# Idler roller for light conveyors

## Who needs it and why
Builders of light conveyors, labellers, laminators and packing machines need an unpowered roller. Belts, film, sheets and cartons run over it and drag it round. It must grip without marking the product.

## Volume
- 2,000 a year

## What it fits
- Belt line and frame fix the roller at 40 mm diameter and 400 mm long, with nothing beyond its ends.
- It slides by hand onto the customer's fixed steel shaft, 10 mm g6 to ISO 286.
- The frame holds that shaft within 5 mm of each end of the roller.
- The customer's collars, 13 mm across, locate the roller sideways with 0.3 to 0.5 mm of end play.

## Loads and duty
- 300 N across the roller, centred: spread along it, or from a narrow product at the middle
- 50 N sideways, either way
- Up to 2 m/s, in both directions

## Targets
- Sag at the middle, relative to the ends: 0.2 mm at most under full load
- Run-out of the surface: 0.15 mm at most
- Pull needed to keep it turning at 1 m/s under full load: 1 N at most
- Mass: 0.75 kg at most

## Environment
- Indoors, 5 to 60 °C, with carton dust
- Wiped with mild soap; no washdown
- No greasing in service

**Design reasoning**

## What 300 N does to a 400 mm roller

The roller turns and the shaft stands still, so each end needs a bearing between them. A centred load puts 150 N on each. The 50 N side push acts at 20 mm radius, which adds 50 × 20 / 392 = 2.6 N to one of them.

At 2 m/s the roller turns at 2 / (π × 0.040) = 15.9 rev/s, or 955 rpm. The narrow product at the middle is the worst case for sag, so I size the core for that.

## Sharing 40 mm between cover, core and bearing

The outside is fixed at 40 mm and the shaft at 10 mm. Everything else competes for the 15 mm of radius between them. Sag and mass pull in opposite directions.

| Option | Result at the brief's limits | Verdict |
|---|---|---|
| Aluminium tube 32 x 4.5, 4 mm cover | Sag 0.145 mm, 0.68 kg | Chosen |
| Aluminium tube 30 outside, 23 bore, 5 mm cover | Sag 0.21 mm | Too limp |
| Aluminium tube 36 outside, 23 bore, 2 mm cover | 0.80 kg | Too heavy |
| Aluminium tube 32 x 2 with end hubs | Sag 0.26 mm, two more pieces | Too limp |
| Steel tube 32 x 4.5 | 1.5 kg | Too heavy |
| Plain bushes, friction 0.2 | 0.2 × 300 × 5 / 20 = 15 N of pull | Far over 1 N |
| Ball bearings 6200, 30 outside | 1 mm of wall left round the seat | Too thin |
| Ball bearings 6000, 26 outside | 3 mm of wall round the seat | Chosen |

Sag of the chosen core: I = π/64 × (32⁴ − 23⁴) = 37,700 mm⁴, and 300 × 392³ / (48 × 69,000 × 37,700) = 0.145 mm. Bending stress is 300 × 392 / 4 / 2,358 = 12.5 MPa. Stiffness governs; strength does not.

## A shoulder from the tube's own bore

The bearing needs a stop that carries side thrust. A 4.5 mm wall leaves a 23 mm bore. Boring an 8 mm deep seat into each end then leaves a shoulder, with no circlip or spacer.

After the 0.2 mm edge break and the bearing's 0.4 mm corner, the two faces touch from 23.4 to 25.2 mm diameter, a band 0.9 mm wide. A 4 mm wall would cut that to 0.4 mm. A 3 mm wall would leave no shoulder at all. The band touches only the outer ring and stays outside the shield's 22.6 mm recess.

Side thrust always pushes the loaded bearing onto its shoulder, then through the balls into the customer's collar. The bearings sit flush with the ends. A 13 mm collar bears on the 14.8 mm inner ring and clears the shield, whose bore is 15.2 mm.

## Keeping the outer rings from creeping

The outer rings turn under a load of fixed direction. In a loose seat they would creep and wear the aluminium. An H7 seat is 0 to 0.030 mm loose, so I choose P7: 25.965 to 25.986 mm. Against a ring of 25.991 to 26.000 mm it is 0.005 to 0.035 mm tight.

Heat works against this. From 20 to 60 °C the fit loses 26 × 11.5 × 10⁻⁶ × 40 = 0.012 mm, so the loosest pair becomes 0.007 mm slack. Anaerobic retaining compound covers that case. About 580 mm² at a lasting 3 MPa holds 1.7 kN.

The tightest fit stresses the seat by less than 0.035 / 26 × 69,000 = 93 MPa, well under the yield of 6061-T6, about 240 MPa. It also closes the raceway, by an estimated 0.010 mm, so I specify C3 play of 0.008 to 0.023 mm.

## Shields, not rubbing seals

Carton dust calls for a closed bearing, but there is no washdown. Steel shields with a 0.2 mm gap keep the grease in and coarse dust out without rubbing. Contact seals would add drag at both ends.

With side thrust the equivalent load is about 186 N. Life is (4,550 / 186)³ = 14,600 million turns, some 250,000 hours at top speed, leaving out tilt and preload. The grease will age first.

## A cover that cannot walk

A sleeve pushed onto the tube could creep sideways under the 50 N thrust. I cast the cover round the tube so that it bonds over π × 32 × 400 = 40,200 mm². The grade is 90 Shore A, which I expect to resist carton edges without marking film. Both outer edges have 0.5 mm chamfers so that they do not tear or lift.

## Cast first, bore last

If the seats were bored first, they would have to survive grit, primer and resin. I leave them until the cover has cured and its tread is turned. The finished tread is then the datum for boring each seat.

The price is that the lathe grips an elastomer. I expect 0.03 mm from clamping, 0.02 from bow and 0.015 from the bearing, 0.065 mm in all.

| Piece | Count | Material | Process at 2,000 a year | What it asks of the shape |
|---|---|---|---|---|
| Core | 1 | Aluminium 6061-T6 | Sawn from drawn tube, blasted, primed; faced and bored after casting | Stock diameters; plain outside; 0.5 mm lead-in at 30° to each seat |
| Cover | 1 | Cast polyurethane, 90 Shore A | Poured oversize, post-cured, turned | Even 4 mm wall; ends cut flush with the core |
| Bearing 6000ZZ C3, 10 x 26 x 8 | 2 | Bearing steel, steel shields | Bought | Standard seats |

The blank is sawn 421 mm long: 1 mm to face at the foot and a 20 mm head. The head collects bubbles, gives the lathe a grip and is then cut away.

## Order of assembly

1. Saw, blast and prime the tube.
2. Pour the cover round it, cure it and turn the tread.
3. Holding the tread, face core and cover together and bore the seat; repeat at the other end.
4. Slide each bearing by hand over a 9.995 mm plug, and reject any that sticks.
5. Clean and gauge the seats, and wet them with retaining compound.
6. Press each bearing home by its outer ring.
7. Spin the roller on a shaft and clock the tread at both ends and the middle. Reject above 0.10 mm.

## Check against the brief

- **40 mm diameter, 400 mm long, nothing beyond the ends:** met; drawn 40 x 400, with 8 mm bearings in 8 mm seats.
- **Shaft slides in by hand:** met by sorting. The bore is 9.992 to 10.000 mm and the shaft 9.986 to 9.995 mm, so unsorted pairs would run from 0.014 mm loose to 0.003 mm tight. Most would slide, but not all. So every bearing has to slide by hand over a 9.995 mm plug, the size of the largest shaft, before it is pressed in, at the cost of labour and some rejected bearings.
- **Collars of 13 mm:** met; they touch only the inner rings. They must not clamp the rings toward each other, because no spacer joins them. Heat takes 384 × 11.5 × 10⁻⁶ × 40 = 0.18 mm of the 0.3 mm least end play.
- **Frame within 5 mm of each end:** to be worked out. Under spread load the shaft slopes 9.0 minutes of arc at the bearings and the core 2.5 the same way, leaving 6.5 of tilt. A bearing with little play has little room for that. Before release I must work out the ball load at this tilt and the least play; if it is too high, C4 play must replace C3.
- **300 N and 50 N:** met by the core and bearings; 12.5 MPa in the core, against a fatigue strength of about 95 MPa, and, tilt aside, 153 N radial on a bearing with a static rating of 1,960 N. The cover under a narrow product is to be tested.
- **2 m/s, both ways:** met; 955 rpm, against some 30,000 for the bearing, with nothing that depends on direction.
- **Sag:** met by the core, 0.145 of 0.2 mm in bending with the load at the middle. The cover flattens under a narrow product as well; the sum at the surface is to be tested. Above 0.2 mm, the core must grow thicker and the cover thinner.
- **Run-out:** to be tested; 0.065 mm expected, and every roller is clocked.
- **Pull of 1 N:** to be tested. Ball friction gives 0.0015 × 300 × 5 / 20 = 0.11 N; grease and the flexing cover add to it. If the total passes 1 N, the cover needs a harder grade or the bearings a thinner grease.
- **Mass:** met, about 0.68 kg of the 0.75 allowed: core 0.42, cover 0.22, bearings 0.04.
- **5 to 60 °C:** to be tested. When hot, the loosest rings rely on the compound. With the tightest seat and the least play, a bearing has about 0.002 mm of preload at 20 °C and slightly more when cold. It goes into the same sum as the tilt.
- **Dust and wiping:** to be tested. The shields stop coarse dust, not fine dust or water. If either gets in, light-contact rubber seals must replace them, and the pull must be tested again.
- **No greasing:** to be worked out. The bearings are greased for life, but I still need the maker's figure for that life at 955 rpm and 60 °C.
- **Grip without marking:** to be tested on film and cartons.

design.py (build123d, millimetres) builds the pieces and their assembly, and ends with product, the parts list, where each made piece names the folder of its shop programs. Its other words: bodies: what moves as one, the first standing still; joins: how the copies of a body hold; joints: a tree, each at 0 in the pose drawn; order: each copy with the way it comes from, and how far; show: about six seconds of the product at work; stands: false if it is held, hung or bolted down; mounted: what a wall, door or bench holds; part_of: the larger machine; in_place: wound, tied or threaded where it sits; carries: the load of its use; yearly: how many are made in a year; spec: the ratings, loads, sizes and flows of such a product; turn: leaves its place by turning.

FILE: design.py
"""Polyurethane-covered idler roller 40 x 400, on two 6000ZZ bearings, for a fixed shaft of 10."""
from math import radians, tan

from build123d import *


# Cover, polyurethane
SHORE_A = 90
ROLLER_D = 40
LENGTH = 400
COVER_CHAMFER = 0.5
RUNOUT = 0.1  # the most that the tread may have on its bearings

# Ball bearing 6000ZZ, ISO 15; its bore takes the user's shaft, 10 g6
BEARING_BORE = 10
PLUG_D = 9.995  # the largest shaft; every bearing must slide over it by hand
BEARING_D = 26
BEARING_W = 8
BEARING_CORNER = 0.4
INNER_RING_D = 14.8
OUTER_RING_BORE = 21.2
RECESS_D = 22.6
RECESS_DEPTH = 1.2
BALLS, BALL_D, BALL_CIRCLE = 7, 4.76, 18
BALL_PLAY = 0.03

# The bearing's shields
SHIELD_SHEET = 0.2
SHIELD_GAP = 0.2
SHIELD_HEIGHT = 0.9
SHIELD_FLAT_D = 19.6
SHIELD_FOOT_D = 21
RIM_W = 0.5
SLITS, SLIT_W = 11, 0.3

# Core, from drawn aluminium tube
CORE_D = 32
CORE_BORE = 23
SEAT_MIN, SEAT_D, SEAT_MAX = 25.965, 25.975, 25.986  # housing seat for bearing 6000: 26 P7, ISO 286
SHOULDER_BREAK = 0.2
LEAD_IN, LEAD_ANGLE = 0.5, 30
MOUTH_D = SEAT_D + 2 * LEAD_IN * tan(radians(LEAD_ANGLE))

UP = (Align.CENTER, Align.CENTER, Align.MIN)


def make_core():
    """Aluminium tube with a bearing seat and a shoulder at each end."""
    with BuildPart() as core:
        Cylinder(CORE_D / 2, LENGTH)
        with Locations(Plane.XY.offset(LENGTH / 2), Plane.YX.offset(LENGTH / 2)):
            CounterBoreHole(CORE_BORE / 2, SEAT_D / 2, BEARING_W)
            CounterSinkHole(SEAT_D / 2, MOUTH_D / 2, BEARING_W, 2 * LEAD_ANGLE)
        chamfer(core.edges().filter_by(GeomType.CIRCLE).group_by(SortBy.RADIUS)[0], SHOULDER_BREAK)
    return core.part


def make_cover():
    """The tread, cast and turned on the core; their ends are faced together."""
    with BuildPart() as cover:
        Cylinder(ROLLER_D / 2, LENGTH)
        chamfer(cover.edges().filter_by(GeomType.CIRCLE), COVER_CHAMFER)
        Hole(CORE_D / 2)
    return cover.part


def make_bearing_outer_ring():
    """Turns with the core; a recess at each side holds a shield."""
    with BuildPart() as ring:
        Cylinder(BEARING_D / 2, BEARING_W)
        fillet(ring.edges().filter_by(GeomType.CIRCLE), BEARING_CORNER)
        with Locations(Plane.XY.offset(BEARING_W / 2), Plane.YX.offset(BEARING_W / 2)):
            CounterBoreHole(OUTER_RING_BORE / 2, RECESS_D / 2, RECESS_DEPTH)
        Torus(BALL_CIRCLE / 2, BALL_D / 2 + BALL_PLAY, mode=Mode.SUBTRACT)  # raceway
    return ring.part


def make_bearing_inner_ring():
    """Stands still on the user's shaft."""
    with BuildPart() as ring:
        Cylinder(INNER_RING_D / 2, BEARING_W)
        Hole(BEARING_BORE / 2)
        fillet(ring.edges().filter_by(GeomType.CIRCLE), BEARING_CORNER)
        with PolarLocations(BALL_CIRCLE / 2, BALLS):  # caged rolling balls, drawn as one with the ring
            Sphere(BALL_D / 2)
    return ring.part


def make_bearing_shield():
    """Dished sheet whose rolled, slit rim is crimped into the outer ring."""
    bore, flat, foot, rim = INNER_RING_D / 2 + SHIELD_GAP, SHIELD_FLAT_D / 2, SHIELD_FOOT_D / 2, RECESS_D / 2
    face = [(bore, SHIELD_HEIGHT), (flat, SHIELD_HEIGHT), (foot, SHIELD_SHEET), (rim - RIM_W / 2, SHIELD_SHEET)]
    with BuildPart() as shield:
        with BuildSketch(Plane.XZ):
            Polygon(*[(r, z - SHIELD_SHEET) for r, z in face], *reversed(face), align=None)
            with Locations((rim - RIM_W / 2, SHIELD_HEIGHT / 2)):
                SlotOverall(SHIELD_HEIGHT, RIM_W, rotation=90)
        revolve(axis=Axis.Z)
        with Locations((0, 0, SHIELD_HEIGHT / 2)), PolarLocations(rim - RIM_W / 2, SLITS):
            Box(2 * RIM_W, SLIT_W, SHIELD_HEIGHT, align=UP, mode=Mode.SUBTRACT)
    return shield.part


if __name__ == "__main__":
    core, cover = make_core(), make_cover()
    outer_ring, inner_ring, shield = make_bearing_outer_ring(), make_bearing_inner_ring(), make_bearing_shield()
    middle = Location((0, 0, ROLLER_D / 2), (0, 90, 0))
    sides = [Rot(180, 0, 0), Rot(0, 0, 0)]
    seats = [middle * side * Pos(0, 0, (LENGTH - BEARING_W) / 2) for side in sides]
    recesses = [seat * side * Pos(0, 0, BEARING_W / 2 - RECESS_DEPTH) for seat in seats for side in sides]
    assembly = Compound(children=[
        middle * core,  # Core-1
        middle * cover,  # Cover-1
        *[seat * outer_ring for seat in seats],  # Bearing outer ring
        *[seat * inner_ring for seat in seats],  # Bearing inner ring
        *[recess * shield for recess in recesses],  # Bearing shield
    ])

BEARING = "deep groove ball bearing 6000ZZ C3, 10 x 26 x 8, 4.55 kN"
INNER_RINGS = ["Bearing inner ring-1", "Bearing inner ring-2"]
OUTER_RINGS = ["Bearing outer ring-1", "Bearing outer ring-2"]
SHIELDS = [f"Bearing shield-{n}" for n in (1, 2, 3, 4)]
# At 60 C the aluminium gives up 0.012 of the fit; the compound keeps the loosest rings from creeping
FITTING = (f"slide the bearing by hand over a {PLUG_D} plug, or reject it; clean and gauge the seat, "
           "wet it with anaerobic retaining compound, press home by the outer ring")

product = {
    "name": "Polyurethane-covered idler roller 40 x 400",
    "yearly": 2000,
    "pieces": {
        "Core": {"folder": "core", "material": "aluminium 6061-T6", "finish": "aluminium"},
        "Cover": {"folder": "cover", "material": "cast polyurethane", "finish": "#a4d874 plastic"},
        "Bearing outer ring": {"bought": BEARING, "material": "bearing steel 100Cr6", "finish": "ground steel", "grams": 9},
        "Bearing inner ring": {"bought": BEARING, "material": "bearing steel 100Cr6", "finish": "ground steel", "grams": 9},
        "Bearing shield": {"bought": BEARING, "material": "steel DC01", "finish": "#b4b295 paint", "grams": 0.5},
    },
    "bodies": {"inner rings": INNER_RINGS, "roller": ["Core-1", "Cover-1", *OUTER_RINGS, *SHIELDS]},
    "joins": [["Cover-1", "Core-1", "overmould"], *[[ring, "Core-1", "press"] for ring in OUTER_RINGS]],
    "joints": [{"name": "turn", "type": "hinge", "on": "inner rings", "moves": "roller",
                "at": [0, 0, ROLLER_D / 2], "axis": [1, 0, 0]}],
    "order": [
        {"put": ["Core-1"]},
        {"put": ["Cover-1"], "in_place": "poured"},  # cured and turned before the seats are bored
        {"put": [OUTER_RINGS[0], INNER_RINGS[0], *SHIELDS[:2]], "from": [-1, 0, 0], "travel": 2 * BEARING_W,
         "note": FITTING},
        {"put": [OUTER_RINGS[1], INNER_RINGS[1], *SHIELDS[2:]], "from": [1, 0, 0], "travel": 2 * BEARING_W,
         "note": f"{FITTING}; spin on a shaft and clock the tread at both ends and the middle, {RUNOUT} at most"},
    ],
    "show": [{"move": {"turn": 1080}, "seconds": 6, "steady": True}],
    "carries": [{"on": ["Cover-1"], "newtons": 300}],
    "stands": False,
    "mounted": INNER_RINGS,  # they slide on the user's shaft, between collars with 0.3 to 0.5 of end play
    "part_of": "belt conveyor",
    "spec": {
        "size": [LENGTH, ROLLER_D, ROLLER_D],
        "grams": 680,
        "loads": [{"on": "Cover-1", "newtons": 300, "way": [0, 0, -1], "at": [0, 0, ROLLER_D]},
                  {"on": "Cover-1", "newtons": 50, "way": [1, 0, 0], "at": [0, 0, ROLLER_D]}],
        "mates": [*[[ring, "bearing 6000"] for ring in INNER_RINGS], ["Core-1", "housing seat 6000"]],
    },
}
